**Caged mini quadcopter with camera**

**Who it is for**
- Clubs, schools and families who play drone soccer in halls and gardens. They fly into walls, goal rings and each other, and want live pictures too.
- We mould and assemble toys. Our tools open straight, without side slides, and final assembly is by hand with screwdrivers.

**What it is**
- A four-rotor craft inside an open ball that guards the propellers all round. It takes off from and lands on a flat floor.

**Volume**
- 100,000 a year.

**Size and mass**
- Ball 200 mm across, the small drone soccer class.
- Under 200 g ready to fly.

**Flight**
- 12 minutes of hover on a charge.
- Supply of 7.4 V, to suit our charger; up to 44 W in hover.
- Full throttle lifts at least 1.5 times its own weight.
- Holds height and place indoors with hands off the sticks.
- Flies with our 2.4 GHz hand controller.

**Knocks**
- A bump at 1 m/s must not bring the guard into the propellers.
- Knocks and hard landings of 22 g do no damage, and the battery stays in.
- A jammed propeller must stop by itself.

**Camera**
- Nothing of the guard in the level view.
- Set by hand anywhere from straight ahead to straight down; it stays there in flight.

**Use and care**
- Battery swapped in the field without tools.
- A broken propeller can be replaced with a small screwdriver.
- Indoors and in calm weather outdoors, 0 to 40 °C, in sunlight.

## Design

**How much propeller fits in the ball**

The ball is fixed at 200 mm, so I start with what it can hold. I assume 180 g, which means 0.44 N from each rotor in hover. A 22 g knock is then 0.18 × 22 × 9.81 = 39 N on the craft.

Four rotors in a square, 39.2 mm out each way, can sweep 74.5 mm each. Neighbouring tips then pass at 3.9 mm, and the nearest guard rib is 4.3 mm from a tip. Ideal hover power on that disc is 2.9 W. A small moulded blade needs about twice that, so I count on 6 W at each shaft, 24 W in all. Losses in motors, electronics and cage bring it to an estimated 37 to 44 W, and I size for 44. Two lithium-polymer cells of 1,200 mAh hold 7.4 × 1.2 = 8.9 Wh, which is 12.1 minutes.

Propellers of 60 mm are the real alternative. They would leave the ribs 12 mm to bend, but power goes up as diameter goes down. A quarter more power leaves under 10 minutes. I keep the large propellers and accept the thin gap.

**A ball that is guard and landing gear**

The cage is a football lattice on a five-fold axis, open at the top and standing on a ring at the bottom. Its ribs are 2.1 to 3 mm wide and mostly 1.9 mm deep, with about 4 mm where the upright ones cross the equator. I choose polypropylene, an impact copolymer with UV stabiliser: it is light, and it bends in the cold where a stiffer plastic would crack.

A flat seam at the equator would be simplest, but only thin ribs and links cross there, with no room for a screw. So the seam zigzags between five upper bars and five lower ones, along the middle of the links. The bars take ten screws and the ledges on the lower ones five. Both halves leave a straight-opening mould along the ball's axis.

The airframe could stand on a column between the two rings, but that would block the battery's way out. It hangs instead by five legs, whose feet lie in the ledges. The frame is PA6 and the cage PP, and they shrink differently. Each foot is therefore slotted and floats 0.37 mm radially, which covers a 0.4 % difference over the 93.6 mm to its screw. PA6 also swells in damp air; whether the float covers that too has to be worked out.

**Frame and legs**

The frame is one moulding: tray, four arms, motor seats, braces and legs. I take toughened PA6 without glass, so that legs bend before they snap. One knock I can work out is 39 N inward on a side foot. It acts 17 mm off the leg's section 13 mm from the motor. With 4.4 mm of width there, 680 N mm over 13.5 mm³ would be 50 MPa, about where this PA6 yields. So all legs but the front one are 6 mm wide at that section: 680 / 25.5 is 27 MPa, and farther out, where they taper, it reaches about 30. The cage spreads a real knock over several legs, but one dry leg can bear this one alone. Damp and at 40 °C, PA6 yields well below 50 MPa, so the chosen grade's strength there must be set against the 30 MPa before release.

**Rotors**

A brushed motor on a gear would put brushes and a tooth mesh into every knock, so I buy direct-drive brushless 1503 motors. Hover takes 4.7 mN m at about 12,200 rpm, against 5.5 rated. The controllers limit each motor to 3.5 A, which gives 8.8 mN m and about 16,700 rpm. Lift goes with speed squared: (16,700 / 12,200)² = 1.9 times the weight. Two ball bearings carry each shaft. Diagonal rotors turn alike, so roll and yaw can be steered apart; one dot or two on propeller and arm tells the hands.

Each motor's three wires are 1.1 mm thick and its arm's channel is 3.2 mm wide, so the middle wire lies over the others. A snap-on cover closes the channel.

**Battery through the bottom ring**

The cells could lie side by side, but 50 mm of width would block far more of the propellers' wash. I stack them in a pack 28 mm wide. The cells stand 8.6 mm aft of the middle: their 52 g roughly balances a 6 g camera pod 73 mm ahead.

The pack goes straight up through the 102 mm opening of the base ring into a flared well. Four square barbs on two leaves hang 1.05 mm on the bay's ledges, and a pinch of an estimated 5 to 10 N frees them. The case is flame-retardant ABS, welded shut, with 2 mm of air over the cells for swelling. At full throttle the pack gives 4 × 3.5 + 0.5 = 14.5 A, and the cells are rated 18 A. A protection board and a 20 A fuse stand between them and the connector.

**Eyes and brain**

A camera on the body would look through the lattice. I hang it in a pod under the front leg, with its lens 5 mm inside the ball's surface. The cage's bar above it stands 6.5 mm ahead of the lens and 5.2 mm over its upper edge, which is 39 degrees up. A lens of 90 degrees from corner to corner sees 31 degrees up, so the level view is clear. The head turns on two 3 mm trunnions, each with an O-ring squeezed by a fifth. In a 22 g knock the head, just over 1 g with its weight at most 3 mm off the pivot, asks for under 1 mN m; I estimate 3 from the rings. A flat cable with slack joins camera and video board, and a four-core lead runs back in a duct under the leg.

The main board, of FR4, sits under the canopy on four rubber grommets that keep vibration from its inertial sensor. A barometer under foam holds height, and an optical flow sensor in the belly, looking through the base ring, holds place. The power button beside it is a plunger to a switch under the board. Blue lamps shine through a polycarbonate dome.

At 100,000 a year all my plastic pieces are injection moulded. Canopy, bay and pod are ABS with walls of mostly 1 to 1.5 mm. Undercuts such as the arm covers' barbs are formed by tapered blades that reach through holes, so no tool needs a slide.

**Order of building**

Motors, wires and arm covers go onto the frame first, then the main board, the canopy with its dome, and the bay with sensor and button. The feet are laid in the lower cage and the propellers screwed on. The upper cage closes over them with fifteen screws from below. The pod follows under the front leg, and the battery last. A new propeller means turning the camera straight down, clear of the front screw, and taking out all fifteen.

**Check against the brief**

- Ball of 200 mm: met. With the lens in the ball's surface, the edge of the camera's barrel would stand 1.4 mm outside the sphere at half tilt, and a flat wall could strike it first. The middle of the open window is about 15 degrees from the nearest ribs, so a wall can lie 100 × (1 − cos 15°) = 3.4 mm inside the sphere there. The pod therefore sits 1.4 + 3.4, about 5 mm, farther aft, and the barrel stays 3.4 mm inside the sphere at any tilt. Another ball bulges into the window, though, and one of its ribs can still reach 1 to 2 mm past the barrel's edge; whether the camera bears that knock is to be tested.
- Flat floor: it stands on a ring 104 mm across, with the battery 42 mm up; take-off and landing to be tested.
- Under 200 g: 180 g by estimate; to be weighed.
- 12 minutes at 7.4 V and 44 W: 12.1 minutes to an empty pack, with no reserve for landing. The craft lands itself before that, so at 44 W this is missed. Hover power has to be measured; near 44 W, the cells must grow or the power fall.
- Our buyer's charger: two cells in series suit 7.4 V, but I must ask whether its plug fits the pack's four-pole socket.
- Lift of 1.5 times the weight: 1.9 calculated; to be tested.
- Holding height and place, live pictures, and the link to the hand controller, which shares 2.4 GHz with the video: to be tested.
- Bump at 1 m/s: missed. I estimate that 6 N brings a front rib to the blades, and √(6 × 0.0043 / 0.18) is 0.4 m/s. That speed grows with the gap, so 60 mm propellers would bring it to about 1 m/s, with no margin if the 6 N is guessed too high and so to be tested, but at the cost of the flight time. Hover would also take up to 44 × 74.5 / 60 = 55 W, so I ask the buyer which gives way: the bump speed, or the 12 minutes and 44 W?
- Jammed propeller: the current limit lets the controller stop it; to be tested.
- 22 g without damage: not shown. The side legs bear the inward knock when dry, but the front leg is weak at its brace, where it is 3.3 mm high. An equal fifth of a landing, 7.8 N at 47 mm, would give about 70 MPa. That leg is the longest and softest and takes less, but I can't say how much. It must be deeper from the pod's mounting screw to the tray, where it is only 2.4 mm high; a stiffer leg draws more load, so its size has to be worked out. The battery pulls 13 N; I estimate that the tray bears 13 to 16 N and the lid about 14 N without lasting harm. That is hardly a margin: both, and the barbs' hold on the battery, have to be worked out, then tested.
- Camera: clear level view and 90 degrees of tilt met; holding in flight to be tested.
- Battery without tools: met. Propeller with a screwdriver: met, though slow; how many changes the cage's screw holes last is to be tested.
- Straight-opening tools and hand assembly: met, with 50 screws to drive.
- 0 to 40 °C and sunlight: to be tested.

The lattice keeps out walls and other balls, but fingers pass through it. The instructions must say so, but that stops no child: windows within a finger's reach of the blades need bars too close for a child's finger, clear of the camera's view and the pod's way in. Their cost in mass, lift and flight time has to be worked out before the buyer answers, for at 44 W the 12 minutes are missed even without them.

The model that follows still has the open windows and the shallow front leg. Both change moulds and hold up its release, as does the buyer's answer.

design.py (build123d, millimetres) builds the pieces and their assembly, and ends with product, the parts list, where each made piece names the folder of its shop programs. Its other words: bodies: what moves as one, the first standing still; joins: how the copies of a body hold; joints: a tree, each at 0 in the pose drawn; holds_by: the pair that keeps a setting, or hand, or load; lifted: off the floor for this move; stops: copies that meet at the end of a range; followers: pushed along until they touch; cables: drawn only; order: each copy with the way it comes from, and how far; show: about six seconds of the product at work; yearly: how many are made in a year; spec: the ratings, loads, sizes and flows of such a product; drives: what moves each axis; balances: it walks, flies, swims or balances. Part 1 of 2:

FILE: design.py
"""Caged ball quadcopter with camera. The nose points to -y; heights are measured from the centre of the ball."""

import functools
import math

from build123d import *


DRAFT, DEEP_DRAFT = 0.7, 0.6
SHUT_OFF = 5  # the lean of faces on which a mould's halves close
WALL, SMALL_WALL, INSIDE_R = 1.1, 1.2, 0.6
PILOT_14, CLEAR_14, BOSS_14 = 1.1, 1.6, 3.2  # 1.4 mm screws for plastics
PILOT_17, CLEAR_17, BOSS_17 = 1.35, 1.9, 3.6  # 1.7 mm screws for plastics
CLEAR_M16 = 1.8

# Cage: a truncated icosahedron on its five-fold axis. Nodes are (azimuth from a meridian rib, angle from the top).
BALL_R = 100
BALL_Z = 85.5
BALL_TOP = 89.2
RIB_DEPTH = 1.9
SECTOR = 72
NOSE = -90
MERIDIANS = [NOSE + SECTOR / 2 + k * SECTOR for k in range(5)]
LEDGES = [NOSE + k * SECTOR for k in range(5)]
APEX, SHOULDER, BAR_END = (0, 44), (22, 58.7), (12.5, 79.8)
LEDGE_END, LOW_SHOULDER, LOW_APEX = (23.5, 98.4), (13.6, 120.3), (36, 136)
BAR_ROOT, LEDGE_ROOT = (11.3, 79.8), (25, 98.4)  # where the pentagons' sides meet the bars
UPPER_GUSSET, LOWER_GUSSET = [(15.1, 68), (14.3, 88)], [(20.9, 110), (21.3, 90)]  # lines of the gussets' upright edges
RIB_W, SPOKE_W, MERIDIAN_W, LINK_W = 2.9, 3, 2.1, 4.2
TOP_RING_Z, BASE_RING_Z = 88.1, -83.8  # where the windows meet the rings
RING_FLAT = 0.9
UPPER_BAR_Z, LOWER_BAR_Z = (15, 20.5), (-17.7, -11.7)
UPPER_SEAM_Z, LOWER_SEAM_Z = 17, -15
WINDOW_R, WINDOW_SHARP_R, GUSSET_R = 3, 0.8, 10
WINDOW_FOCUS = 40  # the windows' walls fan out from this radius, which gives the ribs their draft
MERIDIAN_FLARE = 0.4  # under the bar, for draft
KEEL_LEAN, KEEL_END_Z = 2.5, -30  # the meridian rib's inner face, along which the mould's halves close
BAR_BOSS_R, BAR_BOSS_Y, BAR_BOSS_D, BAR_BOSS_Z = 94.5, 9, 4.2, (15.8, 20.9)
BAR_BOSS_SKIN = 0.6
NODE_RIBS = [(13.4, 95.6, 23, 16.5), (22.7, 95.9, -21.5, -14)]  # azimuth, inner radius, heights of root and tip
LEDGE_R, LEDGE_W, LEDGE_Z = 90.5, 22.5, (-17.7, -12.4)
LEDGE_SCREW_R = 93.6
FOOT_R, FOOT_W, FOOT_Z = (90, 96.5), 18, (-16.4, -13.7)
FOOT_POCKET_R, FOOT_POCKET_W, FOOT_POCKET_DEPTH = (85.8, 89.8), 9, 1.6
FOOT_PLAY, FOOT_FLOAT = 0.15, 0.25  # each foot is slotted toward the middle, so that frame and cage may shrink unlike

# Rotors
MOTOR_XY = 39.2
SEAT_D, SEAT_BORE, SEAT_Z = 18, 15.6, (-18, -11)
SEAT_FLOOR_Z = (-15, -13.6)
SEAT_CLIP_HOLE, PLUG_SLOT = 4.4, ((-6.7, -4.5), 7.4)  # the slot passes the motor's plug
MOTOR_PCD, MOTOR_SCREWS = 9, (0, 120, 240)  # M1.6 mounting of a 1503 motor
BASE_D, BASE_H, TUBE_D, TUBE_H = 15.2, 2, 5.4, 7.9
SHAFT_D, BEARING_D, BEARING_H = 1.5, 4, 2  # bearing 681X
STATOR_D, STATOR_Z, STATOR_TEETH, COIL_RISE = 15, (4, 7), 9, 0.9
TOOTH_W = 1.4
BELL_D, BELL_WALL, BELL_Z = 17.6, 0.6, (2.9, 9.6)  # the wall carries the magnets' flux
MAGNETS, MAGNET_T, MAGNET_W, MAGNET_Z = 12, 0.55, 3.1, (3.6, 7.4)  # grade N42SH
CAP_TOP, CAP_HUB_D, CAP_HUB_Z = 10.4, 12, 8.4
HUB_D, HUB_H, HUB_PCD, HUB_RECESS = 12.4, 5, 9, 1.6
HUB_Z = SEAT_FLOOR_Z[1] + CAP_TOP
HUB_LEAD_IN = 0.45
DOT_D, DOT_H, DOT_PITCH = 0.9, 0.25, 1.6  # one dot on a clockwise propeller and on its arm, two on the others
BLADES, BLADE_EDGE = 4, 0.6
BLADE = [  # radius, leading edge (offset, height), trailing edge (offset, height), thickness, camber
    (4.8, (2.3, 4.1), (-2.5, 1.1), 1.4, 0.1),
    (9, (4.2, 4.5), (-4.6, 0.3), 1.3, 0.4),
    (14, (5.7, 4.7), (-6, -0.6), 1.2, 0.6),
    (20, (6, 4.6), (-6.1, -0.6), 1.1, 0.6),
    (27, (5.4, 4.1), (-5.6, 0), 1, 0.5),
    (32.5, (4.5, 3.5), (-5.1, 0.4), 0.9, 0.35),
    (35.8, (3.5, 3), (-4.2, 0.8), 0.85, 0.2),
    (37.2, (1.6, 2.4), (-2.3, 1.4), 0.8, 0.05),
]
# Azimuth of the arm, turn of the propeller, clockwise. Diagonal rotors turn alike, so the rear pair has exchanged hands.
ROTORS = {"front right": (225, -4, True), "front left": (315, 47, False), "rear left": (45, 47, True), "rear right": (135, 86, False)}
ARMS = [arm for arm, _, _ in ROTORS.values()]
MOTOR_R = MOTOR_XY * math.sqrt(2)

# Frame
FRAME_Z, FLOOR_Z, SEAM_Z = -20, -18.8, -16.2
BODY_W, BODY_L, BODY_CORNER = 31, 66, 3
BULGE, NOSE_TIP = (20, 20), (3, 29.5)  # corners of the canopy's outline
SPAR_T, SPAR_L, SPAR_WEB = 2.1, 36, [(19.5, 7), (19.5, 16), (24.5, 21)]  # the tray's sides carry the battery: they are thicker, and webbed to the arms
CORNER_WEB = [(15.8, 19), (16.9, 21), (15, 22), (15, 27), (13.3, 24), (13.3, 21)]  # inside the tray, from an arm's root to the body's side wall
ARM_W, ARM_TOP, ARM_START = 6, -12.6, 25
ARM_GROOVE_R, ARM_GROOVE_W, ARM_GROOVE_DEPTH = (29, 45), 2.6, 0.3
CHANNEL_W, CHANNEL_TOP, CHANNEL_MOUTH = 3.2, -13.8, 20  # the mouth passes the motor's plug
LATCH_R, LATCH_W, LATCH_WINDOW_W, LATCH_Z, LATCH_DEPTH = 43, 3.6, 1.8, -15.6, 0.65
LATCH_WINDOW_Z, LATCH_WINDOW_DEPTH = -16.6, 0.25  # a recess that is open below
LATCH_BARB_W, LATCH_HOLE = 1.5, (2, 1.1)  # through the hole a tapered blade of the mould reaches the barb
HOOK_Y, CATCH_Z = ARM_W / 2 + 0.1, LATCH_Z + 0.15
COVER_R, COVER_T = (25.5, 47), 1.1
FRONT_BRACE_Y = -44.5
FRONT_BRACE = [  # x, bottom, top, width
    (0, -19, -15.2, 4), (2, -19, -15.2, 4), (3.5, -18.5, -15.3, 2.8), (6, -17.8, -15.4, 2.3), (9, -17.5, -15.5, 2.2),
    (22, -17.5, -15.5, 2.2), (26, -17.6, -15.2, 2.4), (29.5, -17.8, -14.7, 3), (33.5, -18, -13.6, 4.6),
]
REAR_BRACE_Y, REAR_BRACE_Z = (38.2, 42.7), (-16, -12.8)
REAR_LIP_H, REAR_LIP_L, REAR_LIP_PITCH, REAR_LINK_X, REAR_LINK_W = 0.7, 15, 19, 8.2, 2.5
LEG_W, LEG_Z, LEG_TIP_Z, NECK_R = 3, (-18, -14.7), (-17.2, -14.5), 84
LEG_ROOT = [(7.5, -12.8, 7.6), (10, -13.3, 6.6), (13, -13.6, 6)]  # distance from the motor, top, width
BODY_SCREWS = [(x * 17.6, y * 11.5) for x in (1, -1) for y in (1, -1)]
BOARD_SCREWS = [(14.2, 0), (-14.2, 0), (-5.4, 24.2), (-5.4, -24.2)]
LEAD_WINDOW, SILL_Z = ((-2.4, 12.6), (-30.6, -22.4)), -17  # under the leads' sockets; a sill before it carries the front leg

# Main board and what sits on it
BOARD_Z, BOARD_T, BOARD_HOLE = -16.4, 1, 2.8
BOARD_OUTLINE = [(17.5, 8.5), (14.6, 9.5), (14.6, 20.6), (13.8, 21.6), (13.8, 29.8)]
GROMMET_D, GROMMET_LIP, GROMMET_FITTED = 4.2, 0.6, 0.5  # a lip, free and squeezed
EYELET_D, EYELET_FLANGE = 2, (4, 0.2)
BAROMETER_AT, FOAM_SIZE, FOAM_CORNER = (5.5, 6.5), (5, 5, 3), 1
MOTOR_SOCKET, MOTOR_SOCKET_SIZE, MOTOR_PITCH, WIRE_D = (11.3, 15.7), (5, 8.4, 1.8), 1.7, 1.1  # Hirose DF65, 4 A with 24 AWG
LEAD_SOCKETS, LEAD_PITCH, CORE_D = {"video": (1.2, -25.4), "flow": (9, -25.4)}, 1.2, 0.4  # under the board
ANTENNA_PAD = (8.2, 23.4)
POLES, POLE_Y, POLE_HOLE = {"minus": -4.5, "tap": -1.5, "heat": 1.5, "plus": 4.5}, -17.5, 1.4  # the battery's connector
BLADE_SECTION, BLADE_TAIL_W, BLADE_HOLE, BLADE_TIP_Z, KEY_W = (0.6, 3), 1.2, 1.6, -24.5, 1
SWITCH_CASE, SWITCH_H, SWITCH_KEY, SWITCH_TRAVEL = (3, 2.5, 1.2), 1.6, (1.5, 0.8), 0.25

# Canopy and dome
DECK_EDGE_Z, DECK_TOP_Z, DECK_RAMP, DECK_ROUND = -14.2, -12.6, 10, 0.9
ARM_NOTCH_Z = ARM_TOP + 0.05
RIM_Z, ROOF_Z, ROOF_TOP = -9.4, -5, [(13, 13.6), (1.5, 21.5)]
SCOOP = [(25, -10.6), (33.6, -9.5), (33.9, -9.1), (34.6, -9), (34.9, -9.3), (35.9, -9.2), (37.4, -4)]  # radius from a motor, height
SCOOP_INSIDE = [(25, -11.7), (36.8, -10.3), (38.6, -4)]
VENTS = [((8.3, 28.2), 5.6), ((9.2, 29.6), 4.4), ((10.3, 30.8), 2.4)]  # middle, length
VENT_W, VENT_ANGLE = 0.7, -29
DOME_SIDE, DOME_TIP, DOME_CORNER = (11.4, 12.5), 19.8, 3
DOME_TOP, DOME_ACROSS_R, DOME_ALONG_R, DOME_FACET = 0.6, 20, 50, 22
DOME_SCREWS, DOME_RIM_Z, DOME_PILOT_Z = [(0, 16.8), (0, -16.8)], -6.5, -3.2
DOME_LUG_W, DOME_LUGS = 4, {(0, 180): (9.5, 18), (90, 270): (14.6, 26)}  # turns: reach from the middle

# Battery bay: a well, open below, that takes the battery straight up through the base ring; its nose holds the flow sensor and the power button
BELLY_Z, BAY_END, BAY_END_DROP = -42.5, 38.2, 4
WING_L, WING_T = 29, 2
BAY_NOTCH_W, BAY_NOTCH_H = 1, 3
BAY_PLAY, BAY_MOUTH = 0.25, (0.5, 1.5)
BAY_PEGS, PEG_D, PEG_H = [(16.8, -7.8), (-16.8, -7.8)], 1.8, 2
KEEPER_X, KEEPER_Z = 17, (-24.5, -22.9)
NOSE_Y, NOSE_ROOM = -28.1, 7.1  # middle and length of the nose's floor
FLOW_X, FLOW_Z, FLOW_BOARD, FLOW_BODY, FLOW_LENS_D = 3.6, -38, (14, 6.5, 0.8), 5.6, 4
FLOW_SCREWS = [(FLOW_X + k * 5.2, NOSE_Y) for k in (1, -1)]
BUTTON_AT, BUTTON_D, BUTTON_PROUD, BUTTON_FLOAT = (-10.6, NOSE_Y), 5, 1.5, 0.25
BUTTON_TRAVEL = BUTTON_FLOAT + SWITCH_TRAVEL
BUTTON_OVERTRAVEL = 0.4  # left above the fins when the switch has closed
SLEEVE_D, SLEEVE_H, STEM_D, FIN = 6.7, 7, 2.4, (5.4, 1.5)
SLEEVE_FLAT = (2, 2.9)  # inside and outside; the gate's vestige stands on it, clear of the bay

# Battery module. Over the cells are 2 mm of air, so that they can swell by 11 %
PACK_W, PACK_Y, PACK_Z, PACK_WALL, PACK_CORNER = 28, (-23, 36.7), (-43.2, -20.3), 1.1, 2.2
PACK_LEAD_IN = (1.2, 2)
PACK_GATE, DIMPLE_D, DIMPLE_H = (0, sum(PACK_Y) / 2), 5, 0.6
LID_T = 1.3
RIM_OF_PACK = PACK_Z[0] + LID_T
LID_LIP, DIRECTOR = 0.6, (0.45, 0.3)  # the weld's energy director: base, height
LEAF_Y, LEAF_W, LEAF_X, LEAF_T, LEAF_Z = 2, 14, 15.1, 1.4, (-40.8, -20.4)
LEAF_TAPER = 3  # of a leaf's edges and its fork, along which the mould's halves close
BARB_HOLD, BARB_LAND = 1.05, 0.4
GRIP_W, GRIP_Z, GRIP_X = 7, (-33.5, -27), (19.4, 18.9)
CELL, CELL_Y, CELL_ROUND = (25, 53, 9), 8.6, 2  # cell size 902553
TERRACE, TAB, TAB_X = (23, 3.5, 0.6), (4, 3, 0.2), 8  # the pouch's sealed end and its tabs
CELL_PAD, CELL_PAD_Y, CELL_PAD_CORNER = (21, 40, 0.5), 13, 2
CELL_Z = [RIM_OF_PACK + CELL[2] / 2, RIM_OF_PACK + 1.5 * CELL[2] + CELL_PAD[2]]
THERMISTOR, THERMISTOR_AT = (3.6, 5, CELL_PAD[2]), (-6.6, -10)
GUARD_BOARD, GUARD_Y = (24, 20, 0.8), -19.5  # it stands free between the lid's lips; GUARD_Y: its rear face
GUARD_GRIP, GUARD_HEADROOM = 0.6, 0.3  # of the shell's guides: over the board's edges, and above it, so that it never holds the weld open
GUARD_Z = RIM_OF_PACK + GUARD_BOARD[1] / 2
TAB_SLOT, SOCKET_PINS_Z, THERMISTOR_PITCH = (4.4, 1), -24.2, 1.6
SOCKET, SOCKET_TOP = (13, 4, 6), -20.4

# Camera pod
POD_W, POD_Y, POD_Z, POD_CHAMFER, POD_WALL = 22, (-89.5, -57.5), (-30, -20), 2.2, SMALL_WALL
LENS_Z = sum(POD_Z) / 2
POD_VENT_X, POD_VENT_Y, POD_VENT = (4.2, 7.3), (-62, -71, -79.4), (1, 4.2)
POD_SIDE_VENTS = [(-63, 4), (-80.5, 2)]  # y, length
POD_FACET = 1.5
POD_SCREWS, POD_MOUNT_Y, POD_PEG_Y = [(6.2, -75.1), (-6.2, -75.1)], -65.4, -74.2
POD_SCREW_Z, POST_D, POD_PEG = -26.4, 5, (1.5, 1.4)
DUCT_W, DUCT_Z, DUCT_BORE, DUCT_START, DUCT_END = 4, -21.8, 1.8, -60.5, -BODY_L / 2 - 0.3
DUCT_PLAY = 0.5  # between its step and the front brace
DUCT_TABS, DUCT_TAB = {-49.5: -1, -40: 1, -36: -1}, (1.1, 2, 1)  # y: side; they keep the lead in
PIVOT_Y, FORK_W, FORK_END = -85, 11, -78
HEAD_W, HEAD_H, BARREL_D, BARREL_Y = 10.6, 9.4, 8.4, -92  # the barrel stays behind any flat wall that lies on the cage
TILT_RANGE, STOP_X, STOP_Z, STOP_LUG_T = 90, (2.7, 5.2), -2.2, 2.5
FLAT_CABLE_Z, FLAT_CABLE_WAY = -2.9, 5.4
TRUNNION_D, TRUNNION_X, FRICTION_X, FRICTION_D = 3, 8.4, 7.2, 4.6  # O-ring 3 x 1, squeezed by a fifth
LENS_RING_D, LENS_D = 5.8, 4.2
CAMERA_BODY = (6, 3.3)
VIDEO_BOARD, VIDEO_Y, VIDEO_SOCKET = (19, 17, 0.8), -68, (6, 4, 2.4)
FLAT_SOCKET, FLAT_SOCKET_Y = (6.4, 3.2, 1), -71.6  # its mouth; before it the board is notched for the cable's slack

ON_FLOOR = (Align.CENTER, Align.CENTER, Align.MIN)


def level(z):
    return Plane.XY.offset(z)


def polar(r, angle):
    return r * math.cos(math.radians(angle)), r * math.sin(math.radians(angle))


def quartered(points):
    """A closed outline from its corners in the first quadrant."""
    right = [(x, -y) for x, y in reversed(points)] + list(points)
    return right + [(-x, -y) for x, y in right]


def pegs(points, d, z0, z1, mode=Mode.ADD, draft=0.0):
    """Round bosses or holes from z0 to z1; with draft they narrow toward z1."""
    far = d / 2 - abs(z1 - z0) * math.tan(math.radians(draft))
    planes = [Plane((x, y, z0), z_dir=(0, 0, z1 - z0)) for x, y in points]
    add([Solid.make_cone(d / 2, far, abs(z1 - z0), p) if draft else Solid.make_cylinder(d / 2, abs(z1 - z0), p) for p in planes], mode=mode)


def slab(x, y, z, mode=Mode.ADD, draft=0.0, turns=(0,)):
    """A block between two values of x, y and z, once for each turn about the z axis; with draft it narrows toward the second z."""
    long, wide, high = (abs(b - a) for a, b in (x, y, z))
    lean, way = high * math.tan(math.radians(draft)), math.copysign(1, z[1] - z[0])
    foot = Plane((min(x), max(y) if way > 0 else min(y), z[0]), x_dir=(1, 0, 0), z_dir=(0, -way, 0))
    block = Solid.make_wedge(long, high, wide, lean, lean, long - lean, wide - lean, foot)
    add([block.rotate(Axis.Z, turn) for turn in turns], mode=mode)


def about(middle, size):
    return middle - size / 2, middle + size / 2


def slope(height, draft=DEEP_DRAFT):
    return abs(height) * math.tan(math.radians(draft))


def countersinks(points, d, z0, z1):
    """Lead-ins at 45 degrees from a face at z0 to holes of diameter d at z1."""
    pegs(points, d + 2 * abs(z1 - z0), z0, z1, Mode.SUBTRACT, 45)


def dots(clockwise):
    """The offsets of the dots that tell a rotor's hand."""
    return (0,) if clockwise else about(0, DOT_PITCH)


# ---------------------------------------------------------------- cage


def node(azimuth, angle):
    return Vector(*polar(BALL_R * math.sin(math.radians(angle)), azimuth), BALL_R * math.cos(math.radians(angle)))


def opposite(place):
    return SECTOR - place[0], place[1]


def rib_edge(a, b, width):
    """The plane of a window's edge beside the rib from node a to node b; seen from outside, the window lies to the left."""
    return node(*a).cross(node(*b)).normalized(), width / 2


def level_edge(z, side):
    return Vector(0, 0, side), side * z


def flared_edge():
    """The meridian rib's edge where it crosses the equator."""
    a, b, c = (node(0, angle) + Vector(0, MERIDIAN_W / 2 + flare) for angle, flare in ((BAR_END[1], MERIDIAN_FLARE), (LEDGE_END[1], 0), (LOW_SHOULDER[1], 0)))
    normal = (b - a).cross(c - b).normalized()
    return normal, normal.dot(b)


def window(centre, aim, edges):
    """The cutter of one window, from its edges in turn, each with the radius of the corner that follows it. aim: the node under which its focus lies."""
    centre = node(*centre)
    corners = []
    for ((n, d), _), ((m, e), _) in zip(edges, edges[1:] + edges[:1]):
        along = n.cross(m)
        foot = (m.cross(along) * d + along.cross(n) * e) / along.length**2
        reach = along.normalized() * math.sqrt(BALL_R**2 - foot.length**2)
        corners.append(min(foot + reach, foot - reach, key=lambda p: (p - centre).length))
    plane = Plane(centre * 1.03, z_dir=centre)
    focus = node(*aim) * (WINDOW_FOCUS / BALL_R)

    def flat(point):
        ray = point - focus
        local = plane.to_local_coords(focus + ray * ((plane.origin - focus).dot(plane.z_dir) / ray.dot(plane.z_dir)))
        return local.X, local.Y

    with BuildSketch() as outline:
        with BuildLine():
            for ((n, d), _), a, b in zip(edges, corners[-1:] + corners[:-1], corners):
                middle = n * d + ((a + b) / 2 - n * d).normalized() * math.sqrt(BALL_R**2 - d**2)
                ThreePointArc(flat(a), flat(middle), flat(b)) if abs(n.Z) == 1 or (b - a).length > BALL_R / 2 else Line(flat(a), flat(b))
        make_face()
        for corner, (_, radius) in zip(corners, edges):
            fillet(outline.vertices().sort_by_distance(flat(corner))[0], radius)
    outer = outline.sketch.faces()[0].outer_wire()
    inner = outer.scale(0.6, about=tuple(plane.to_local_coords(focus)))
    return Solid.make_loft([plane * inner, plane * outer], ruled=True)


def windows():
    """The windows of one sector: those midway between two meridian ribs, and those on either side of the first rib."""
    top, foot = (0, 10), (0, 170)
    round_, sharp = WINDOW_R, WINDOW_SHARP_R
    whole = [
        window((36, 44), (36, 44), [(rib_edge(top, APEX, SPOKE_W), round_), (rib_edge(APEX, SHOULDER, RIB_W), 2 * round_), (rib_edge(SHOULDER, opposite(SHOULDER), RIB_W), 2 * round_),
                          (rib_edge(opposite(SHOULDER), opposite(APEX), RIB_W), round_), (rib_edge(opposite(APEX), opposite(top), SPOKE_W), round_), (level_edge(TOP_RING_Z, -1), round_)]),
        window((36, 78), (36, 78), [(rib_edge(SHOULDER, BAR_ROOT, RIB_W), GUSSET_R), (rib_edge(*UPPER_GUSSET, 0), sharp), (rib_edge(BAR_END, LEDGE_END, LINK_W), sharp),
                          (level_edge(LOWER_BAR_Z[1], 1), sharp), (rib_edge(opposite(LEDGE_END), opposite(BAR_END), LINK_W), sharp),
                          (rib_edge(opposite(UPPER_GUSSET[1]), opposite(UPPER_GUSSET[0]), 0), GUSSET_R), (rib_edge(opposite(BAR_ROOT), opposite(SHOULDER), RIB_W), round_),
                          (rib_edge(opposite(SHOULDER), SHOULDER, RIB_W), round_)]),
        window((36, 116), (36, 80), [(rib_edge(LEDGE_ROOT, LOW_SHOULDER, RIB_W), 2 * round_), (rib_edge(LOW_SHOULDER, LOW_APEX, RIB_W), round_), (rib_edge(LOW_APEX, opposite(LOW_SHOULDER), RIB_W), 2 * round_),
                           (rib_edge(opposite(LOW_SHOULDER), opposite(LEDGE_ROOT), RIB_W), sharp), (level_edge(LOWER_BAR_Z[0], -1), sharp)]),
    ]
    meridian = rib_edge(top, foot, MERIDIAN_W)
    beside = [
        window((10, 63), (6, 100), [(meridian, sharp), (level_edge(UPPER_BAR_Z[1], 1), sharp), (rib_edge(BAR_ROOT, SHOULDER, RIB_W), 2 * round_), (rib_edge(SHOULDER, APEX, RIB_W), sharp)]),
        window((11, 100), (6, 80), [(flared_edge(), sharp), (rib_edge((-LOW_SHOULDER[0], LOW_SHOULDER[1]), LOW_SHOULDER, RIB_W), round_), (rib_edge(LOW_SHOULDER, LEDGE_ROOT, RIB_W), GUSSET_R),
                           (rib_edge(*LOWER_GUSSET, 0), sharp), (rib_edge(LEDGE_END, BAR_END, LINK_W), sharp), (level_edge(UPPER_BAR_Z[0], -1), sharp)]),
        window((15, 135), (15, 135), [(meridian, round_), (level_edge(BASE_RING_Z, 1), round_), (rib_edge((LOW_APEX[0], 170), LOW_APEX, SPOKE_W), round_), (rib_edge(LOW_APEX, LOW_SHOULDER, RIB_W), 2 * round_),
                           (rib_edge(LOW_SHOULDER, (-LOW_SHOULDER[0], LOW_SHOULDER[1]), RIB_W), sharp)]),
    ]
    return whole + beside + [w.mirror(Plane.XZ) for w in beside]


@functools.cache
def lattice():
    """The whole ball with its windows."""
    top, foot = (Vector(math.sqrt(BALL_R**2 - z**2), z) for z in (BALL_TOP, -BALL_Z))
    flat, inside = Vector(RING_FLAT, 0), 1 - RIB_DEPTH / BALL_R
    inner_top, inner_foot = (Vector(r, math.copysign(math.sqrt((BALL_R * inside) ** 2 - r**2), end.Y)) for end in (top, foot) for r in [end.X - RING_FLAT + 0.05])
    cutters = [w.rotate(Axis.Z, turn) for w in windows() for turn in MERIDIANS]
    back = math.sqrt((BALL_R - RIB_DEPTH) ** 2 - UPPER_SEAM_Z**2) - 0.1
    with BuildPart() as keel:  # the meridian rib is straight inside where it crosses the equator
        with BuildSketch(Plane.XZ):
            Polygon((back, UPPER_SEAM_Z), (back - slope(UPPER_SEAM_Z - KEEL_END_Z, KEEL_LEAN), KEEL_END_Z), (back + 1.7, -UPPER_SEAM_Z + 1), (BALL_R - 1, 0), (back + 1.5, UPPER_SEAM_Z), align=None)
        extrude(amount=MERIDIAN_W, both=True)
    with BuildPart() as ball:
        with BuildSketch(Plane.XZ.rotated((0, 0, NOSE))):
            with BuildLine():
                ThreePointArc(top, (BALL_R, 0), foot)
                Polyline(foot, foot - flat, inner_foot)
                ThreePointArc(inner_foot, (BALL_R * inside, 0), inner_top)
                Polyline(inner_top, top - flat, top)
            make_face()
        revolve(axis=Axis.Z)
        add([keel.part.rotate(Axis.Z, turn) for turn in MERIDIANS])
        add(cutters, mode=Mode.SUBTRACT)
    return ball.part


@functools.cache
def below_seam(reach=BALL_R + 5):
    """All that lies under the zigzag seam between the cage's halves."""
    n = node(*BAR_END).cross(node(*LEDGE_END))
    across = lambda x, z: -(n.X * x + n.Z * z) / n.Y
    low = LOWER_SEAM_Z - 1
    ends = [Wire.make_polygon([(x, side * across(x, z), z) for side, z in ((1, low), (1, UPPER_SEAM_Z), (-1, UPPER_SEAM_Z), (-1, low))]) for x in (0.7 * BALL_R, reach)]
    tooth = Solid.make_loft(ends, ruled=True)
    with BuildPart() as room:
        pegs([(0, 0)], 3 * reach, LOWER_SEAM_Z, -reach)
        add([tooth.rotate(Axis.Z, turn) for turn in MERIDIANS])
    return room.part


def bar_screws():
    return [tuple(Vector(BAR_BOSS_R, side * BAR_BOSS_Y).rotate(Axis.Z, turn))[:2] for turn in MERIDIANS for side in (1, -1)]


def ledge_screws():
    return [polar(LEDGE_SCREW_R, turn) for turn in LEDGES]


def cage_fittings(boss_z, ledge_z, node_rib):
    """One half's share of the bars' bosses and of the ledges, and the small ribs behind its nodes."""
    azimuth, inner, start, end = node_rib
    with BuildPart() as fittings:
        with BuildSketch(level(boss_z[0])):
            with PolarLocations(0, 5, MERIDIANS[0]), Locations((BAR_BOSS_R, BAR_BOSS_Y), (BAR_BOSS_R, -BAR_BOSS_Y)):
                Circle(BAR_BOSS_D / 2)
                Rectangle(BAR_BOSS_D / 2 + 0.3, BAR_BOSS_D, align=(Align.MIN, Align.CENTER))
        extrude(amount=boss_z[1] - boss_z[0], taper=DRAFT)
        with BuildSketch(level(ledge_z[0])):
            with PolarLocations(LEDGE_R, 5, NOSE):
                RectangleRounded(BALL_R - LEDGE_R + 2, LEDGE_W, 1.5, align=(Align.MIN, Align.CENTER))
            Circle(BALL_R - 2.3, mode=Mode.INTERSECT)
        extrude(amount=ledge_z[1] - ledge_z[0])
        slab((inner, BALL_R - 3), about(0, 1), (start, end), draft=DRAFT, turns=[turn + side * azimuth for turn in MERIDIANS for side in (1, -1)])
    return fittings.part


def foot_pockets():
    slab((LEDGE_R - 1, FOOT_R[1] + FOOT_PLAY + FOOT_FLOAT), about(0, FOOT_W + 2 * FOOT_PLAY), FOOT_Z, Mode.SUBTRACT, turns=LEDGES)


def make_upper_cage():
    ball, seam = lattice(), below_seam()
    fittings = cage_fittings((UPPER_SEAM_Z, BAR_BOSS_Z[1]), (LOWER_SEAM_Z, LEDGE_Z[1]), NODE_RIBS[0])
    with BuildPart() as half:
        add(ball)
        add(seam, mode=Mode.SUBTRACT)
        add(fittings)
        foot_pockets()
        pegs(ledge_screws(), BOSS_17 - 0.2, FOOT_Z[1], FOOT_Z[0], draft=2 * DRAFT)  # passes through the leg's foot
        pegs(ledge_screws(), PILOT_17 + 0.05, FOOT_Z[0], LEDGE_Z[1], Mode.SUBTRACT, DRAFT)
        pegs(bar_screws(), PILOT_14, UPPER_SEAM_Z, BAR_BOSS_Z[1] - BAR_BOSS_SKIN, Mode.SUBTRACT)
    return half.part


def make_lower_cage():
    ball, seam = lattice(), below_seam()
    fittings = cage_fittings((UPPER_SEAM_Z, BAR_BOSS_Z[0]), (LOWER_SEAM_Z, LEDGE_Z[0]), NODE_RIBS[1])
    with BuildPart() as half:
        add(ball)
        add(seam, mode=Mode.INTERSECT)
        add(fittings)
        foot_pockets()
        pegs(ledge_screws(), CLEAR_17, FOOT_Z[0], LEDGE_Z[0] - 1, Mode.SUBTRACT)
        pegs(bar_screws(), CLEAR_14, UPPER_SEAM_Z, BAR_BOSS_Z[0], Mode.SUBTRACT)
    return half.part


# ---------------------------------------------------------------- airframe


def body_plan(inset=0.0, length=BODY_L):
    with BuildSketch() as plan:
        RectangleRounded(BODY_W - 2 * inset, length - 2 * inset, BODY_CORNER - inset)
    return plan.sketch


def bulge_plan(inset=0.0):
    outline = Wire.make_polygon(quartered([BULGE, NOSE_TIP]))
    return Face(outline.offset_2d(-inset, kind=Kind.INTERSECTION) if inset else outline)


def beam(*stations):
    """A straight bar through stations, each (x, y, bottom, top, width); its sides have draft."""
    (x0, y0, *_), (x1, y1, *_) = stations[:2]
    across = Vector(y0 - y1, x1 - x0).normalized()
    sections = []
    for x, y, bottom, top, width in stations:
        wide, narrow = (width / 2 - slope(z - FRAME_Z, DRAFT) for z in (bottom, top))
        sections.append(Wire.make_polygon([Vector(x, y, z) + across * w for z, w in ((bottom, wide), (bottom, -wide), (top, -narrow), (top, narrow))]))
    return Solid.make_loft(sections, ruled=True)


def motor_axes():
    return [polar(MOTOR_R, arm) for arm in ARMS]


def motor_screws():
    return [tuple(Vector(polar(MOTOR_R, arm)) + Vector(polar(MOTOR_PCD / 2, arm + turn)))[:2] for arm in ARMS for turn in MOTOR_SCREWS]


def along_arms(width, end, top):
    """A bar along each arm, out to the radius end. Its inner end leans, where the mould's halves close in the channel's mouth"""
    with BuildPart() as bar:
        slab((ARM_START - 1, end), about(0, width), (FRAME_Z, top), draft=DRAFT)
        split(bisect_by=Plane((ARM_START, 0, ARM_TOP), z_dir=(1, 0, -slope(1, SHUT_OFF))))
    return [bar.part.rotate(Axis.Z, arm) for arm in ARMS]


def channels():
    return along_arms(CHANNEL_W, MOTOR_R - SEAT_D / 2 + 2, CHANNEL_TOP)


def make_frame():
    seat_edge, nose = MOTOR_R - SEAT_D / 2, BODY_L / 2
    with BuildPart() as frame:
        with BuildSketch(level(FRAME_Z)):
            add(body_plan())
            add(bulge_plan())
        extrude(amount=SEAM_Z - FRAME_Z, taper=DRAFT)
        with BuildSketch(level(SEAM_Z)):
            add(body_plan(WALL))
            add(bulge_plan(WALL))
        extrude(amount=FLOOR_Z - SEAM_Z, mode=Mode.SUBTRACT)
        slab((BULGE[0] - SPAR_T, BULGE[0] - WALL / 2), about(0, SPAR_L), (FLOOR_Z, SEAM_Z), turns=(0, 180))
        with BuildSketch(level(FRAME_Z)):
            Polygon(*SPAR_WEB[::-1], align=None)
            mirror(about=Plane.XZ)
            mirror(about=Plane.YZ)
        extrude(amount=SEAM_Z - FRAME_Z, dir=(0, 0, 1), taper=DRAFT)
        with BuildSketch(level(FLOOR_Z)):
            Polygon(*CORNER_WEB, align=None)
            mirror(about=Plane.XZ)
            mirror(about=Plane.YZ)
        extrude(amount=SILL_Z - FLOOR_Z, dir=(0, 0, 1))
        add(along_arms(ARM_W, seat_edge + 1, ARM_TOP))
        pegs(motor_axes(), SEAT_D, *SEAT_Z, draft=DRAFT)

        # Braces between the front and between the rear seats
        for side in (1, -1):
            add(beam(*[(side * x, FRONT_BRACE_Y, *section) for x, *section in FRONT_BRACE]))
            add(beam((side * REAR_LINK_X, nose - 0.5, FLOOR_Z, SEAM_Z - 0.3, REAR_LINK_W), (side * REAR_LINK_X, REAR_BRACE_Y[0] + 1, REAR_BRACE_Z[0], REAR_BRACE_Z[1] - 0.6, REAR_LINK_W)))
        slab(about(0, 2 * MOTOR_XY - SEAT_D + 3), REAR_BRACE_Y, REAR_BRACE_Z)
        for k in (-1, 0, 1):
            slab(about(k * REAR_LIP_PITCH, REAR_LIP_L), (REAR_BRACE_Y[1] - 1, REAR_BRACE_Y[1]), (REAR_BRACE_Z[1], REAR_BRACE_Z[1] + REAR_LIP_H))

        # Five legs with slotted feet; the front one carries the camera pod, the others taper from a blend at their seats
        add(beam((0, 0.5 - nose, FLOOR_Z, SEAM_Z - 0.2, LEG_W), (0, FRONT_BRACE_Y, *LEG_Z, LEG_W), (0, 1 - NECK_R, *LEG_Z, LEG_W)))
        for turn in LEDGES[1:]:
            neck = Vector(polar(NECK_R - 1, turn))
            seat = Vector(min(motor_axes(), key=lambda axis: (neck - Vector(axis)).length))
            root = [(*tuple(seat + (neck - seat).normalized() * far)[:2], LEG_Z[0], top, width) for far, top, width in LEG_ROOT]
            add(beam(*root, (neck.X, neck.Y, *LEG_TIP_Z, LEG_W)))
        slab((NECK_R - 2, NECK_R + 0.5), about(0, LEG_W + 1.2), (LEG_TIP_Z[0] - 0.2, LEG_TIP_Z[1] + 0.2), draft=DRAFT, turns=LEDGES)
        with BuildSketch(level(FOOT_Z[0])):
            with PolarLocations(0, 5, NOSE):
                Polygon((NECK_R - 0.5, -LEG_W / 2), (FOOT_R[0], -FOOT_W / 2), (FOOT_R[1], -FOOT_W / 2), (FOOT_R[1], FOOT_W / 2), (FOOT_R[0], FOOT_W / 2), (NECK_R - 0.5, LEG_W / 2), align=None)
        extrude(amount=FOOT_Z[1] - FOOT_Z[0])
        with BuildSketch(level(FOOT_Z[1])):
            with PolarLocations(LEDGE_SCREW_R, 5, NOSE):
                SlotCenterToCenter(2 * FOOT_FLOAT, BOSS_17 + 0.05)
        extrude(amount=FOOT_Z[0] - FOOT_Z[1], taper=DRAFT, mode=Mode.SUBTRACT)
        with BuildSketch(level(FOOT_Z[1])) as pockets:
            with PolarLocations(0, 5, NOSE):
                Polygon((FOOT_POCKET_R[0], 0), (FOOT_POCKET_R[1], -FOOT_POCKET_W / 2), (FOOT_POCKET_R[1], FOOT_POCKET_W / 2), align=None)
            fillet(pockets.vertices(), 0.6)
        extrude(amount=-FOOT_POCKET_DEPTH, mode=Mode.SUBTRACT)

        pegs([(0, POD_MOUNT_Y)], BOSS_14, POD_Z[1], LEG_Z[0] + 0.5, draft=DRAFT)  # seats of the pod
        pegs([(0, POD_PEG_Y)], BOSS_17, POD_Z[1], LEG_Z[0])
        pegs([(0, POD_PEG_Y)], POD_PEG[0] + 0.1, POD_Z[1], POD_Z[1] + POD_PEG[1] + 0.3, Mode.SUBTRACT)
        pegs([(0, POD_MOUNT_Y)], PILOT_14, POD_Z[1], LEG_Z[1] - 0.9, Mode.SUBTRACT)

        # Motor seats, and the wires' channels under the arms
        pegs(motor_axes(), SEAT_BORE, SEAT_Z[1], SEAT_FLOOR_Z[1], Mode.SUBTRACT, DRAFT)
        pegs(motor_axes(), SEAT_BORE, SEAT_Z[0] - 0.5, SEAT_FLOOR_Z[0], Mode.SUBTRACT, DRAFT)
        pegs(motor_axes(), SEAT_CLIP_HOLE, *SEAT_FLOOR_Z, Mode.SUBTRACT)
        pegs(motor_screws(), CLEAR_M16, *SEAT_FLOOR_Z, Mode.SUBTRACT)
        add(channels(), mode=Mode.SUBTRACT)
        slab((CHANNEL_MOUTH, ARM_START), about(0, CHANNEL_W - 0.2), (FRAME_Z, SEAM_Z), Mode.SUBTRACT, turns=ARMS)
        slab((seat_edge + 1.3, seat_edge + 4), about(0, CHANNEL_W - 0.2), SEAT_FLOOR_Z, Mode.SUBTRACT, turns=ARMS)
        slab([MOTOR_R + r for r in PLUG_SLOT[0]], about(0, PLUG_SLOT[1]), SEAT_FLOOR_Z, Mode.SUBTRACT, turns=ARMS)
        for side in (1, -1):
            slab(about(LATCH_R, LATCH_WINDOW_W + 0.4), (side * (ARM_W / 2 - LATCH_DEPTH), side * ARM_W), (ARM_TOP, LATCH_Z), Mode.SUBTRACT, turns=ARMS)
        groove = ARM_TOP - ARM_GROOVE_DEPTH
        slab(ARM_GROOVE_R, about(0, ARM_GROOVE_W), (ARM_TOP, groove), Mode.SUBTRACT, 30, ARMS)
        pegs([polar(LATCH_R - 4 + dot, arm) for arm, _, clockwise in ROTORS.values() for dot in dots(clockwise)], DOT_D, groove, groove + DOT_H)

        # Posts for the board, bosses for the body's screws, holes for the bay's pegs, ways for the connector, the leads and the button
        pegs(BOARD_SCREWS, BOSS_17, FLOOR_Z, BOARD_Z - GROMMET_FITTED)
        pegs(BOARD_SCREWS, PILOT_14, FRAME_Z, BOARD_Z, Mode.SUBTRACT)
        pegs(BODY_SCREWS, BOSS_17 + 0.3, FLOOR_Z, SEAM_Z)
        pegs(BODY_SCREWS, CLEAR_17, FRAME_Z, SEAM_Z, Mode.SUBTRACT)
        pegs(BAY_PEGS, PEG_D + 0.2, FRAME_Z, FLOOR_Z, Mode.SUBTRACT)
        slab(about(0, SOCKET[0] + 1), about(POLE_Y, SOCKET[1] + 1), (FRAME_Z, FLOOR_Z), Mode.SUBTRACT)
        slab(about(0, BODY_W - 2.6), (0.9 - nose, LEAD_WINDOW[1][0]), (FLOOR_Z, SILL_Z))
        slab(*LEAD_WINDOW, (FRAME_Z, FLOOR_Z), Mode.SUBTRACT)
        pegs([BUTTON_AT], STEM_D + 0.2, FRAME_Z, FLOOR_Z, Mode.SUBTRACT)
        countersinks([BUTTON_AT], STEM_D + 0.2, FRAME_Z, FRAME_Z + 0.6)
        pegs([PACK_GATE], DIMPLE_D + 4 * DIMPLE_H, FLOOR_Z, FLOOR_Z + DIMPLE_H, draft=45)  # a dimple clears the vestige of the battery's gate
        countersinks([PACK_GATE], DIMPLE_D, FRAME_Z, FRAME_Z + DIMPLE_H)
    return frame.part


def make_arm_cover():
    inner, hook, catch, tip = HOOK_Y, 1.2, CATCH_Z, LATCH_Z + 1.5
    with BuildPart() as cover:
        slab(COVER_R, about(0, ARM_W), (FRAME_Z - COVER_T, FRAME_Z))
        slab((COVER_R[0] + 1, COVER_R[0] + 6), about(0, CHANNEL_W - 0.2), (FRAME_Z, FRAME_Z + 0.5))  # locates in the channel
        slab(about(LATCH_R, LATCH_W), about(0, 2 * (inner + hook)), (FRAME_Z - COVER_T, FRAME_Z))
        for side in (1, -1):
            slab(about(LATCH_R, LATCH_W), (side * inner, side * (inner + hook)), (FRAME_Z, tip), draft=DRAFT)
            with BuildSketch(Plane.YZ.offset(LATCH_R)):
                barb = ARM_W / 2 - LATCH_DEPTH + 0.1
                Polygon(*[(side * y, z) for y, z in ((inner + 0.3, catch), (inner + 0.3, tip), (inner, tip), (barb, catch + 0.3), (barb, catch))][::side], align=None)
            extrude(amount=LATCH_BARB_W / 2, both=True)
            slab(about(LATCH_R, LATCH_HOLE[0]), (side * (inner - LATCH_HOLE[1]), side * inner), (FRAME_Z - COVER_T, FRAME_Z), Mode.SUBTRACT)
            slab(about(LATCH_R, LATCH_WINDOW_W), (side * (inner + hook - LATCH_WINDOW_DEPTH), side * ARM_W), (FRAME_Z - COVER_T, LATCH_WINDOW_Z), Mode.SUBTRACT, DRAFT)
    return cover.part


def canopy_form(wall, scoop):
    """The canopy's outside (wall 0), or the room inside it."""
    bottom, edge, rim = SEAM_Z - wall, DECK_EDGE_Z - wall, RIM_Z - wall / 2
    lean = (rim - bottom) * math.tan(math.radians(DRAFT))
    with BuildPart() as cutter:
        with BuildSketch(Plane.XZ):
            Polygon((0, scoop[0][1]), *scoop, (0, scoop[-1][1]), align=None)
        revolve(axis=Axis.Z)
    with BuildPart() as deck:
        ramp, end = BODY_L / 2 - DECK_RAMP - wall, BODY_L / 2 - wall
        extrude(level(bottom) * body_plan(wall), amount=-bottom, taper=DRAFT)
        with BuildSketch(Plane.YZ):
            Polygon((-BODY_L, 0), (-BODY_L, edge), (-end, edge), (-ramp, DECK_TOP_Z - wall), (ramp, DECK_TOP_Z - wall), (end, edge), (BODY_L, edge), (BODY_L, 0), align=None)
        extrude(amount=BODY_W, both=True, mode=Mode.SUBTRACT)
        if not wall:
            fillet([e for e in deck.edges() if e.bounding_box().min.Z > edge - 0.1 and not (abs(e.center().X) < 1 and abs(e.center().Y) < end - 1)], DECK_ROUND)
    with BuildPart() as form:
        loft([level(bottom) * bulge_plan(wall), level(rim) * bulge_plan(wall + lean), level(ROOF_Z - 1.2 * wall) * Face(Wire.make_polygon(quartered(ROOF_TOP)))], ruled=True)
        add([Pos(polar(MOTOR_R, arm)) * Rot(0, 0, arm) * cutter.part for arm in ARMS], mode=Mode.SUBTRACT)
        add(deck.part)
    return form.part


def dome_plan(inset=0.0):
    x, y = DOME_SIDE
    with BuildSketch() as plan:
        Polygon((x, -y), (x, y), (0, DOME_TIP), (-x, y), (-x, -y), (0, -DOME_TIP), align=None)
        fillet(plan.vertices(), DOME_CORNER)
        if inset:
            offset(amount=-inset)
    return plan.sketch


def make_canopy():
    outside, inside, opening = canopy_form(0, SCOOP), canopy_form(WALL, SCOOP_INSIDE), dome_plan(-0.1)
    with BuildPart() as room:  # less the screws' bosses and the four lugs that the dome sits on
        add(inside)
        pegs(BODY_SCREWS, BOSS_17 + 0.6, ROOF_Z, SEAM_Z, Mode.SUBTRACT, 2 * DRAFT)
        for turns, reach in DOME_LUGS.items():
            slab(reach, about(0, DOME_LUG_W), (ROOF_Z, DOME_RIM_Z - SMALL_WALL), Mode.SUBTRACT, turns=turns)
    with BuildPart() as canopy:
        add(outside)
        add(room.part, mode=Mode.SUBTRACT)
        pegs(BODY_SCREWS, PILOT_17 + 0.05, SEAM_Z, SCOOP[0][1] - 0.3, Mode.SUBTRACT, DRAFT)
        extrude(level(DOME_RIM_Z) * opening, amount=-DOME_RIM_Z, mode=Mode.SUBTRACT)
        pegs(DOME_SCREWS, CLEAR_14, DOME_RIM_Z, RIM_Z, Mode.SUBTRACT)
        slab((ARM_START - 1, MOTOR_R), about(0, ARM_W + 0.3), (SEAM_Z - 0.1, ARM_NOTCH_Z), Mode.SUBTRACT, DRAFT, ARMS)
        with BuildSketch(level(SEAM_Z)):
            for turn in (0, 180):
                for (x, y), length in VENTS:
                    with Locations(Rot(0, 0, turn) * Pos(x, y)):
                        SlotOverall(length, VENT_W, rotation=VENT_ANGLE)
                    with Locations(Rot(0, 0, turn) * Pos(-x, y)):
                        SlotOverall(length, VENT_W, rotation=-VENT_ANGLE)
        extrude(amount=DECK_TOP_Z - SEAM_Z, mode=Mode.SUBTRACT)
    return canopy.part


def dome_form(wall):
    """The dome's outside (wall 0), or the room inside it: a crown curved both ways, trimmed by six facets."""
    plan, reach, top = dome_plan(wall), DOME_TIP + 1, DOME_TOP - wall
    axis_z = DOME_TOP - DOME_ACROSS_R
    end = top - DOME_ALONG_R + math.sqrt(DOME_ALONG_R**2 - reach**2)
    with BuildPart() as crown:
        with BuildSketch(Plane.YZ):
            with BuildLine():
                ThreePointArc((-reach, end), (0, top), (reach, end))
                Polyline((reach, end), (reach, axis_z), (-reach, axis_z), (-reach, end))
            make_face()
        revolve(axis=Axis((0, 0, axis_z), (0, 1, 0)))
    with BuildPart() as form:
        extrude(level(ROOF_Z) * plan, amount=4, taper=DOME_FACET)
        extrude(level(ROOF_Z) * plan, amount=DOME_RIM_Z - ROOF_Z - wall)
        extrude(form.faces().sort_by(Axis.Z)[-1], amount=2)
        add(crown.part.rotate(Axis((0, 0, axis_z), (0, 1, 0)), 180), mode=Mode.INTERSECT)
    return form.part


def make_dome():
    outside, inside = dome_form(0), dome_form(WALL)
    with BuildPart() as room:  # less the screws' bosses
        add(inside)
        pegs(DOME_SCREWS, BOSS_14 + 0.2, DOME_TOP, DOME_RIM_Z - WALL, Mode.SUBTRACT, DRAFT)
    with BuildPart() as dome:
        add(outside)
        add(room.part, mode=Mode.SUBTRACT)
        pegs(DOME_SCREWS, PILOT_14, DOME_RIM_Z, DOME_PILOT_Z, Mode.SUBTRACT)
    return dome.part


def make_power_button():
    """A plunger from the belly to the switch under the main board; its sleeve stands on the nose's floor, at z = 0. It stops on the closed switch; under a harder push the board's grommets give until its fins meet the frame"""
    tip = BOARD_Z - SWITCH_H - BUTTON_FLOAT - BELLY_Z - WALL
    with BuildPart() as button:
        pegs([(0, 0)], BUTTON_D, 0, -WALL - BUTTON_PROUD)
        chamfer(button.edges().group_by(Axis.Z)[0], 0.3)
        pegs([(0, 0)], SLEEVE_D + 2 * slope(SLEEVE_H), SLEEVE_H, 0, draft=DEEP_DRAFT)
        slab((SLEEVE_FLAT[1] - slope(SLEEVE_H), SLEEVE_D), about(0, SLEEVE_D), (0, SLEEVE_H), Mode.SUBTRACT, DEEP_DRAFT)
        with BuildPart(mode=Mode.SUBTRACT):
            pegs([(0, 0)], SLEEVE_D - 1.85, SLEEVE_H, 1, draft=DEEP_DRAFT)
            slab((-SLEEVE_D, SLEEVE_FLAT[0]), about(0, SLEEVE_D), (SLEEVE_H, 1), Mode.INTERSECT, DEEP_DRAFT)
        slab(about(0, FIN[0]), about(0, FIN[1]), (1, FRAME_Z - BUTTON_TRAVEL - BUTTON_OVERTRAVEL - BELLY_Z - WALL), draft=DEEP_DRAFT)
        pegs([(0, 0)], STEM_D, 1, tip, draft=DEEP_DRAFT)
        chamfer(button.edges().group_by(Axis.Z)[-1], 0.3)
    return button.part


def oblong(width, y, corner, inset=0.0):
    """A plan with round corners between two values of y."""
    with BuildSketch() as plan:
        with Locations((0, sum(y) / 2)):
            RectangleRounded(width - 2 * inset, y[1] - y[0] - 2 * inset, corner - inset)
    return plan.sketch


def pack_plan(z, inset=0.0, corner=PACK_CORNER):
    """The outline of the battery's shell at height z."""
    return level(z) * oblong(PACK_W, PACK_Y, corner, inset + slope(max(0, z - RIM_OF_PACK)))


def bay_form():
    with BuildPart() as form:
        extrude(level(FRAME_Z) * oblong(BODY_W, (-BODY_L / 2, BAY_END), BODY_CORNER), amount=FRAME_Z - BELLY_Z, dir=(0, 0, -1), taper=DEEP_DRAFT)
        slab(about(0, 2 * BULGE[0]), about(0, WING_L), (FRAME_Z, FRAME_Z - WING_T))
        slab(about(0, 2 * BULGE[0]), (LEAF_Y - LEAF_W / 2 - 2, LEAF_Y + LEAF_W / 2 + 0.7), (FRAME_Z - WING_T, KEEPER_Z[0]), draft=DRAFT)  # keepers of the battery's latches
    return form.part

def well_form():
    """The room of the battery and its two leaves, with a flared mouth"""
    with BuildPart() as well:
        loft([pack_plan(BELLY_Z, -BAY_PLAY - BAY_MOUTH[0]), pack_plan(BELLY_Z + BAY_MOUTH[1], -BAY_PLAY), pack_plan(FRAME_Z, -BAY_PLAY)], ruled=True)
        slab(about(0, 2 * (KEEPER_X + slope(KEEPER_Z[1] - BELLY_Z))), about(LEAF_Y, LEAF_W + 0.8), (BELLY_Z, FRAME_Z), draft=DEEP_DRAFT)
    return well.part


def bay_step():
    """What the bay's rear end drops by, under the frame's rear brace."""
    with BuildPart() as step:
        with BuildSketch(Plane.YZ):
            Polygon((BODY_L / 2 - 2, FRAME_Z), (BODY_L / 2 + 1, FRAME_Z - BAY_END_DROP), (BAY_END + 1, FRAME_Z - BAY_END_DROP), (BAY_END + 1, FRAME_Z), align=None)
        extrude(amount=BODY_W, both=True)
    return step.part


def make_battery_bay():
    outside, well, side, floor = bay_form(), well_form(), BODY_W / 2, BELLY_Z + WALL
    with BuildPart() as nose:  # less the flow sensor's bosses and the wall that guides the button
        extrude(level(floor) * oblong(2 * (NOSE_ROOM / 2 - BUTTON_AT[0]), about(NOSE_Y, NOSE_ROOM), BODY_CORNER - WALL), amount=FRAME_Z - floor, taper=-DEEP_DRAFT)
        pegs(FLOW_SCREWS, BOSS_14, floor, FLOW_Z, Mode.SUBTRACT, DRAFT)
        slab(about(BUTTON_AT[0] + (NOSE_ROOM + WALL) / 2, WALL), about(NOSE_Y, 2 * NOSE_ROOM), (floor, floor + SLEEVE_H + 1), Mode.SUBTRACT, DEEP_DRAFT)
    with BuildPart() as bay:
        add(outside)
        add([well, nose.part], mode=Mode.SUBTRACT)
        add(bay_step(), mode=Mode.SUBTRACT)
        slab(about(0, 2 * (KEEPER_X + BARB_HOLD + 0.35)), about(LEAF_Y, LEAF_W + 0.6), (FRAME_Z, KEEPER_Z[1]), Mode.SUBTRACT)  # room for the barbs
        for k in (1, -1):
            slab(about(k * (side - 4), BAY_NOTCH_W), about(-BODY_L / 2, 2 * WALL + 0.6), (FRAME_Z, FRAME_Z - BAY_NOTCH_H), Mode.SUBTRACT, DRAFT)
            for y in (-BODY_L / 2 + 3.8, -BODY_L / 2 + 6):
                slab(about(k * side, 2 * WALL + 0.6), about(y, BAY_NOTCH_W), (FRAME_Z, FRAME_Z - BAY_NOTCH_H), Mode.SUBTRACT, DRAFT)
        slab(about(0, DUCT_BORE), about(-BODY_L / 2, 2 * WALL + 0.6), (FRAME_Z, DUCT_Z), Mode.SUBTRACT)
        pegs(BODY_SCREWS, CLEAR_17, FRAME_Z, FRAME_Z - WING_T, Mode.SUBTRACT)
        pegs(BAY_PEGS, PEG_D, FRAME_Z, FRAME_Z + PEG_H)
        chamfer(bay.edges().group_by(Axis.Z)[-1], 0.4)
        pegs(FLOW_SCREWS, PILOT_14 + 0.05, FLOW_Z, BELLY_Z + 0.8, Mode.SUBTRACT, DRAFT)
        pegs([(FLOW_X, NOSE_Y)], FLOW_LENS_D + 0.4, BELLY_Z, floor, Mode.SUBTRACT)
        pegs([BUTTON_AT], BUTTON_D + 0.4, BELLY_Z, floor, Mode.SUBTRACT)
    return bay.part


# ---------------------------------------------------------------- rotors


def blade_section(radius, leading, trailing, thickness, camber, hand):
    a, b, up = Vector(radius, hand * leading[0], leading[1]), Vector(radius, hand * trailing[0], trailing[1]), Vector(0, 0, 0.5)
    middle = (a + b) / 2 + Vector(0, 0, camber)
    return Wire([
        Edge.make_three_point_arc(a + up * BLADE_EDGE, middle + up * thickness, b + up * BLADE_EDGE),
        Edge.make_line(b + up * BLADE_EDGE, b - up * BLADE_EDGE),
        Edge.make_spline([b - up * BLADE_EDGE, middle - up * thickness, a - up * BLADE_EDGE]),
        Edge.make_line(a - up * BLADE_EDGE, a + up * BLADE_EDGE),
    ])


def hub_screws():
    return [polar(HUB_PCD / 2, turn) for turn in (135, 315)]


def propeller(hand):
    """Four blades on a hub that stands on z = 0; hand 1 lifts when it turns anticlockwise."""
    blade = Solid.make_loft([blade_section(*row, hand) for row in BLADE])
    with BuildPart() as prop:
        pegs([(0, 0)], HUB_D, 0, HUB_H, draft=DRAFT)
        add([blade.rotate(Axis.Z, k * 360 / BLADES) for k in range(BLADES)])
        pegs([(0, 0)], SHAFT_D + 0.05, 0, HUB_H, Mode.SUBTRACT)
        countersinks([(0, 0)], SHAFT_D + 0.05, 0, HUB_LEAD_IN)
        countersinks([(0, 0)], SHAFT_D + 0.05, HUB_H, HUB_H - HUB_LEAD_IN)
        pegs([tuple(Vector(HUB_PCD / 2, dot).rotate(Axis.Z, 225))[:2] for dot in dots(hand < 0)], DOT_D, HUB_H, HUB_H - DOT_H, Mode.SUBTRACT)
        pegs(hub_screws(), CLEAR_M16, 0, HUB_H, Mode.SUBTRACT)
        with BuildSketch(level(HUB_H - HUB_RECESS)):
            with PolarLocations(HUB_PCD / 2 + 0.4, 2, 135):
                SlotCenterToCenter(0.8, 3.4)
        extrude(amount=HUB_RECESS + 1, mode=Mode.SUBTRACT)
        with BuildSketch():  # cored out
            with PolarLocations(3.4, 2, 45):
                SlotOverall(6, 3, rotation=90)
        extrude(amount=HUB_H - 1.3, taper=DRAFT, mode=Mode.SUBTRACT)
    return prop.part


def make_propeller_cw():
    return propeller(-1)


def make_propeller_ccw():
    return propeller(1)


def make_motor_base():
    """The motor stands on z = 0, with its wires toward -x."""
    with BuildPart() as base:
        Cylinder(BASE_D / 2, BASE_H, align=ON_FLOOR)
        Cylinder(TUBE_D / 2, TUBE_H, align=ON_FLOOR)
        pegs([(0, 0)], BEARING_D - 0.8, 0, TUBE_H, Mode.SUBTRACT)
        pegs([(0, 0)], BEARING_D, 0, BEARING_H, Mode.SUBTRACT)
        pegs([(0, 0)], BEARING_D, TUBE_H, TUBE_H - BEARING_H, Mode.SUBTRACT)
        pegs([polar(MOTOR_PCD / 2, turn) for turn in MOTOR_SCREWS], 1.6, 0, BASE_H, Mode.SUBTRACT)
        slab((-BASE_D, -MOTOR_PCD / 2), about(0, CHANNEL_W), (0, BASE_H), Mode.SUBTRACT)
    return base.part


def make_motor_stator():
    with BuildPart() as stator:
        with BuildSketch(level(STATOR_Z[0])):
            Circle(STATOR_D / 2)
            Circle(STATOR_D / 2 - 0.7, mode=Mode.SUBTRACT)
            with PolarLocations(STATOR_D / 2, STATOR_TEETH, 180 / STATOR_TEETH):
                Rectangle(2, 1.2, mode=Mode.SUBTRACT)
            with PolarLocations(STATOR_D / 4, STATOR_TEETH):
                Rectangle(STATOR_D / 2 - 0.6, TOOTH_W)
            Circle(TUBE_D / 2 + 1)
            Circle(TUBE_D / 2, mode=Mode.SUBTRACT)
        extrude(amount=STATOR_Z[1] - STATOR_Z[0])
    return stator.part


def make_motor_coil():
    height = STATOR_Z[1] - STATOR_Z[0]
    with BuildPart() as coil:
        with BuildSketch(Plane.YZ.offset(TUBE_D / 2 + 1.2)):
            with Locations((0, sum(STATOR_Z) / 2)):
                RectangleRounded(2.5, height + 2 * COIL_RISE, 1)
                Rectangle(TOOTH_W, height, mode=Mode.SUBTRACT)
        extrude(amount=2.7)
    return coil.part


def make_motor_bearing():
    with BuildPart() as bearing:
        Cylinder(BEARING_D / 2, BEARING_H, align=ON_FLOOR)
        Cylinder(SHAFT_D / 2, BEARING_H, align=ON_FLOOR, mode=Mode.SUBTRACT)
    return bearing.part


def make_motor_bell():
    with BuildPart() as bell:
        pegs([(0, 0)], BELL_D, *BELL_Z)
        pegs([(0, 0)], BELL_D - 2 * BELL_WALL, *BELL_Z, Mode.SUBTRACT)
    return bell.part


def make_motor_magnet():
    with BuildPart() as magnet:
        with BuildSketch(level(MAGNET_Z[0])):
            Circle(BELL_D / 2 - BELL_WALL)
            Circle(BELL_D / 2 - BELL_WALL - MAGNET_T, mode=Mode.SUBTRACT)
            Rectangle(BELL_D, MAGNET_W, align=(Align.MIN, Align.CENTER), mode=Mode.INTERSECT)
        extrude(amount=MAGNET_Z[1] - MAGNET_Z[0])
    return magnet.part


def make_motor_cap():
    rim, inner = BELL_D / 2, BELL_D / 2 - BELL_WALL
    with BuildPart() as cap:
        with BuildSketch(Plane.XZ):
            Polygon((SHAFT_D / 2, TUBE_H + 0.05), (1.2, TUBE_H + 0.05), (1.2, CAP_HUB_Z), (CAP_HUB_D / 2, CAP_HUB_Z), (CAP_HUB_D / 2, BELL_Z[1] - 0.5), (inner, BELL_Z[1] - 0.5), (inner, BELL_Z[1]),
                    (rim, BELL_Z[1]), (rim - 0.5, BELL_Z[1] + 0.4), (HUB_D / 2, CAP_TOP), (SHAFT_D / 2, CAP_TOP), align=None)
        revolve(axis=Axis.Z)
        with BuildSketch(level(CAP_HUB_Z)):
            with PolarLocations(7.1, 6):
                SlotOverall(4, 1.3, rotation=90)
        extrude(amount=CAP_TOP, mode=Mode.SUBTRACT)
        pegs(hub_screws(), 1.6, CAP_HUB_Z, CAP_TOP, Mode.SUBTRACT)
    return cap.part
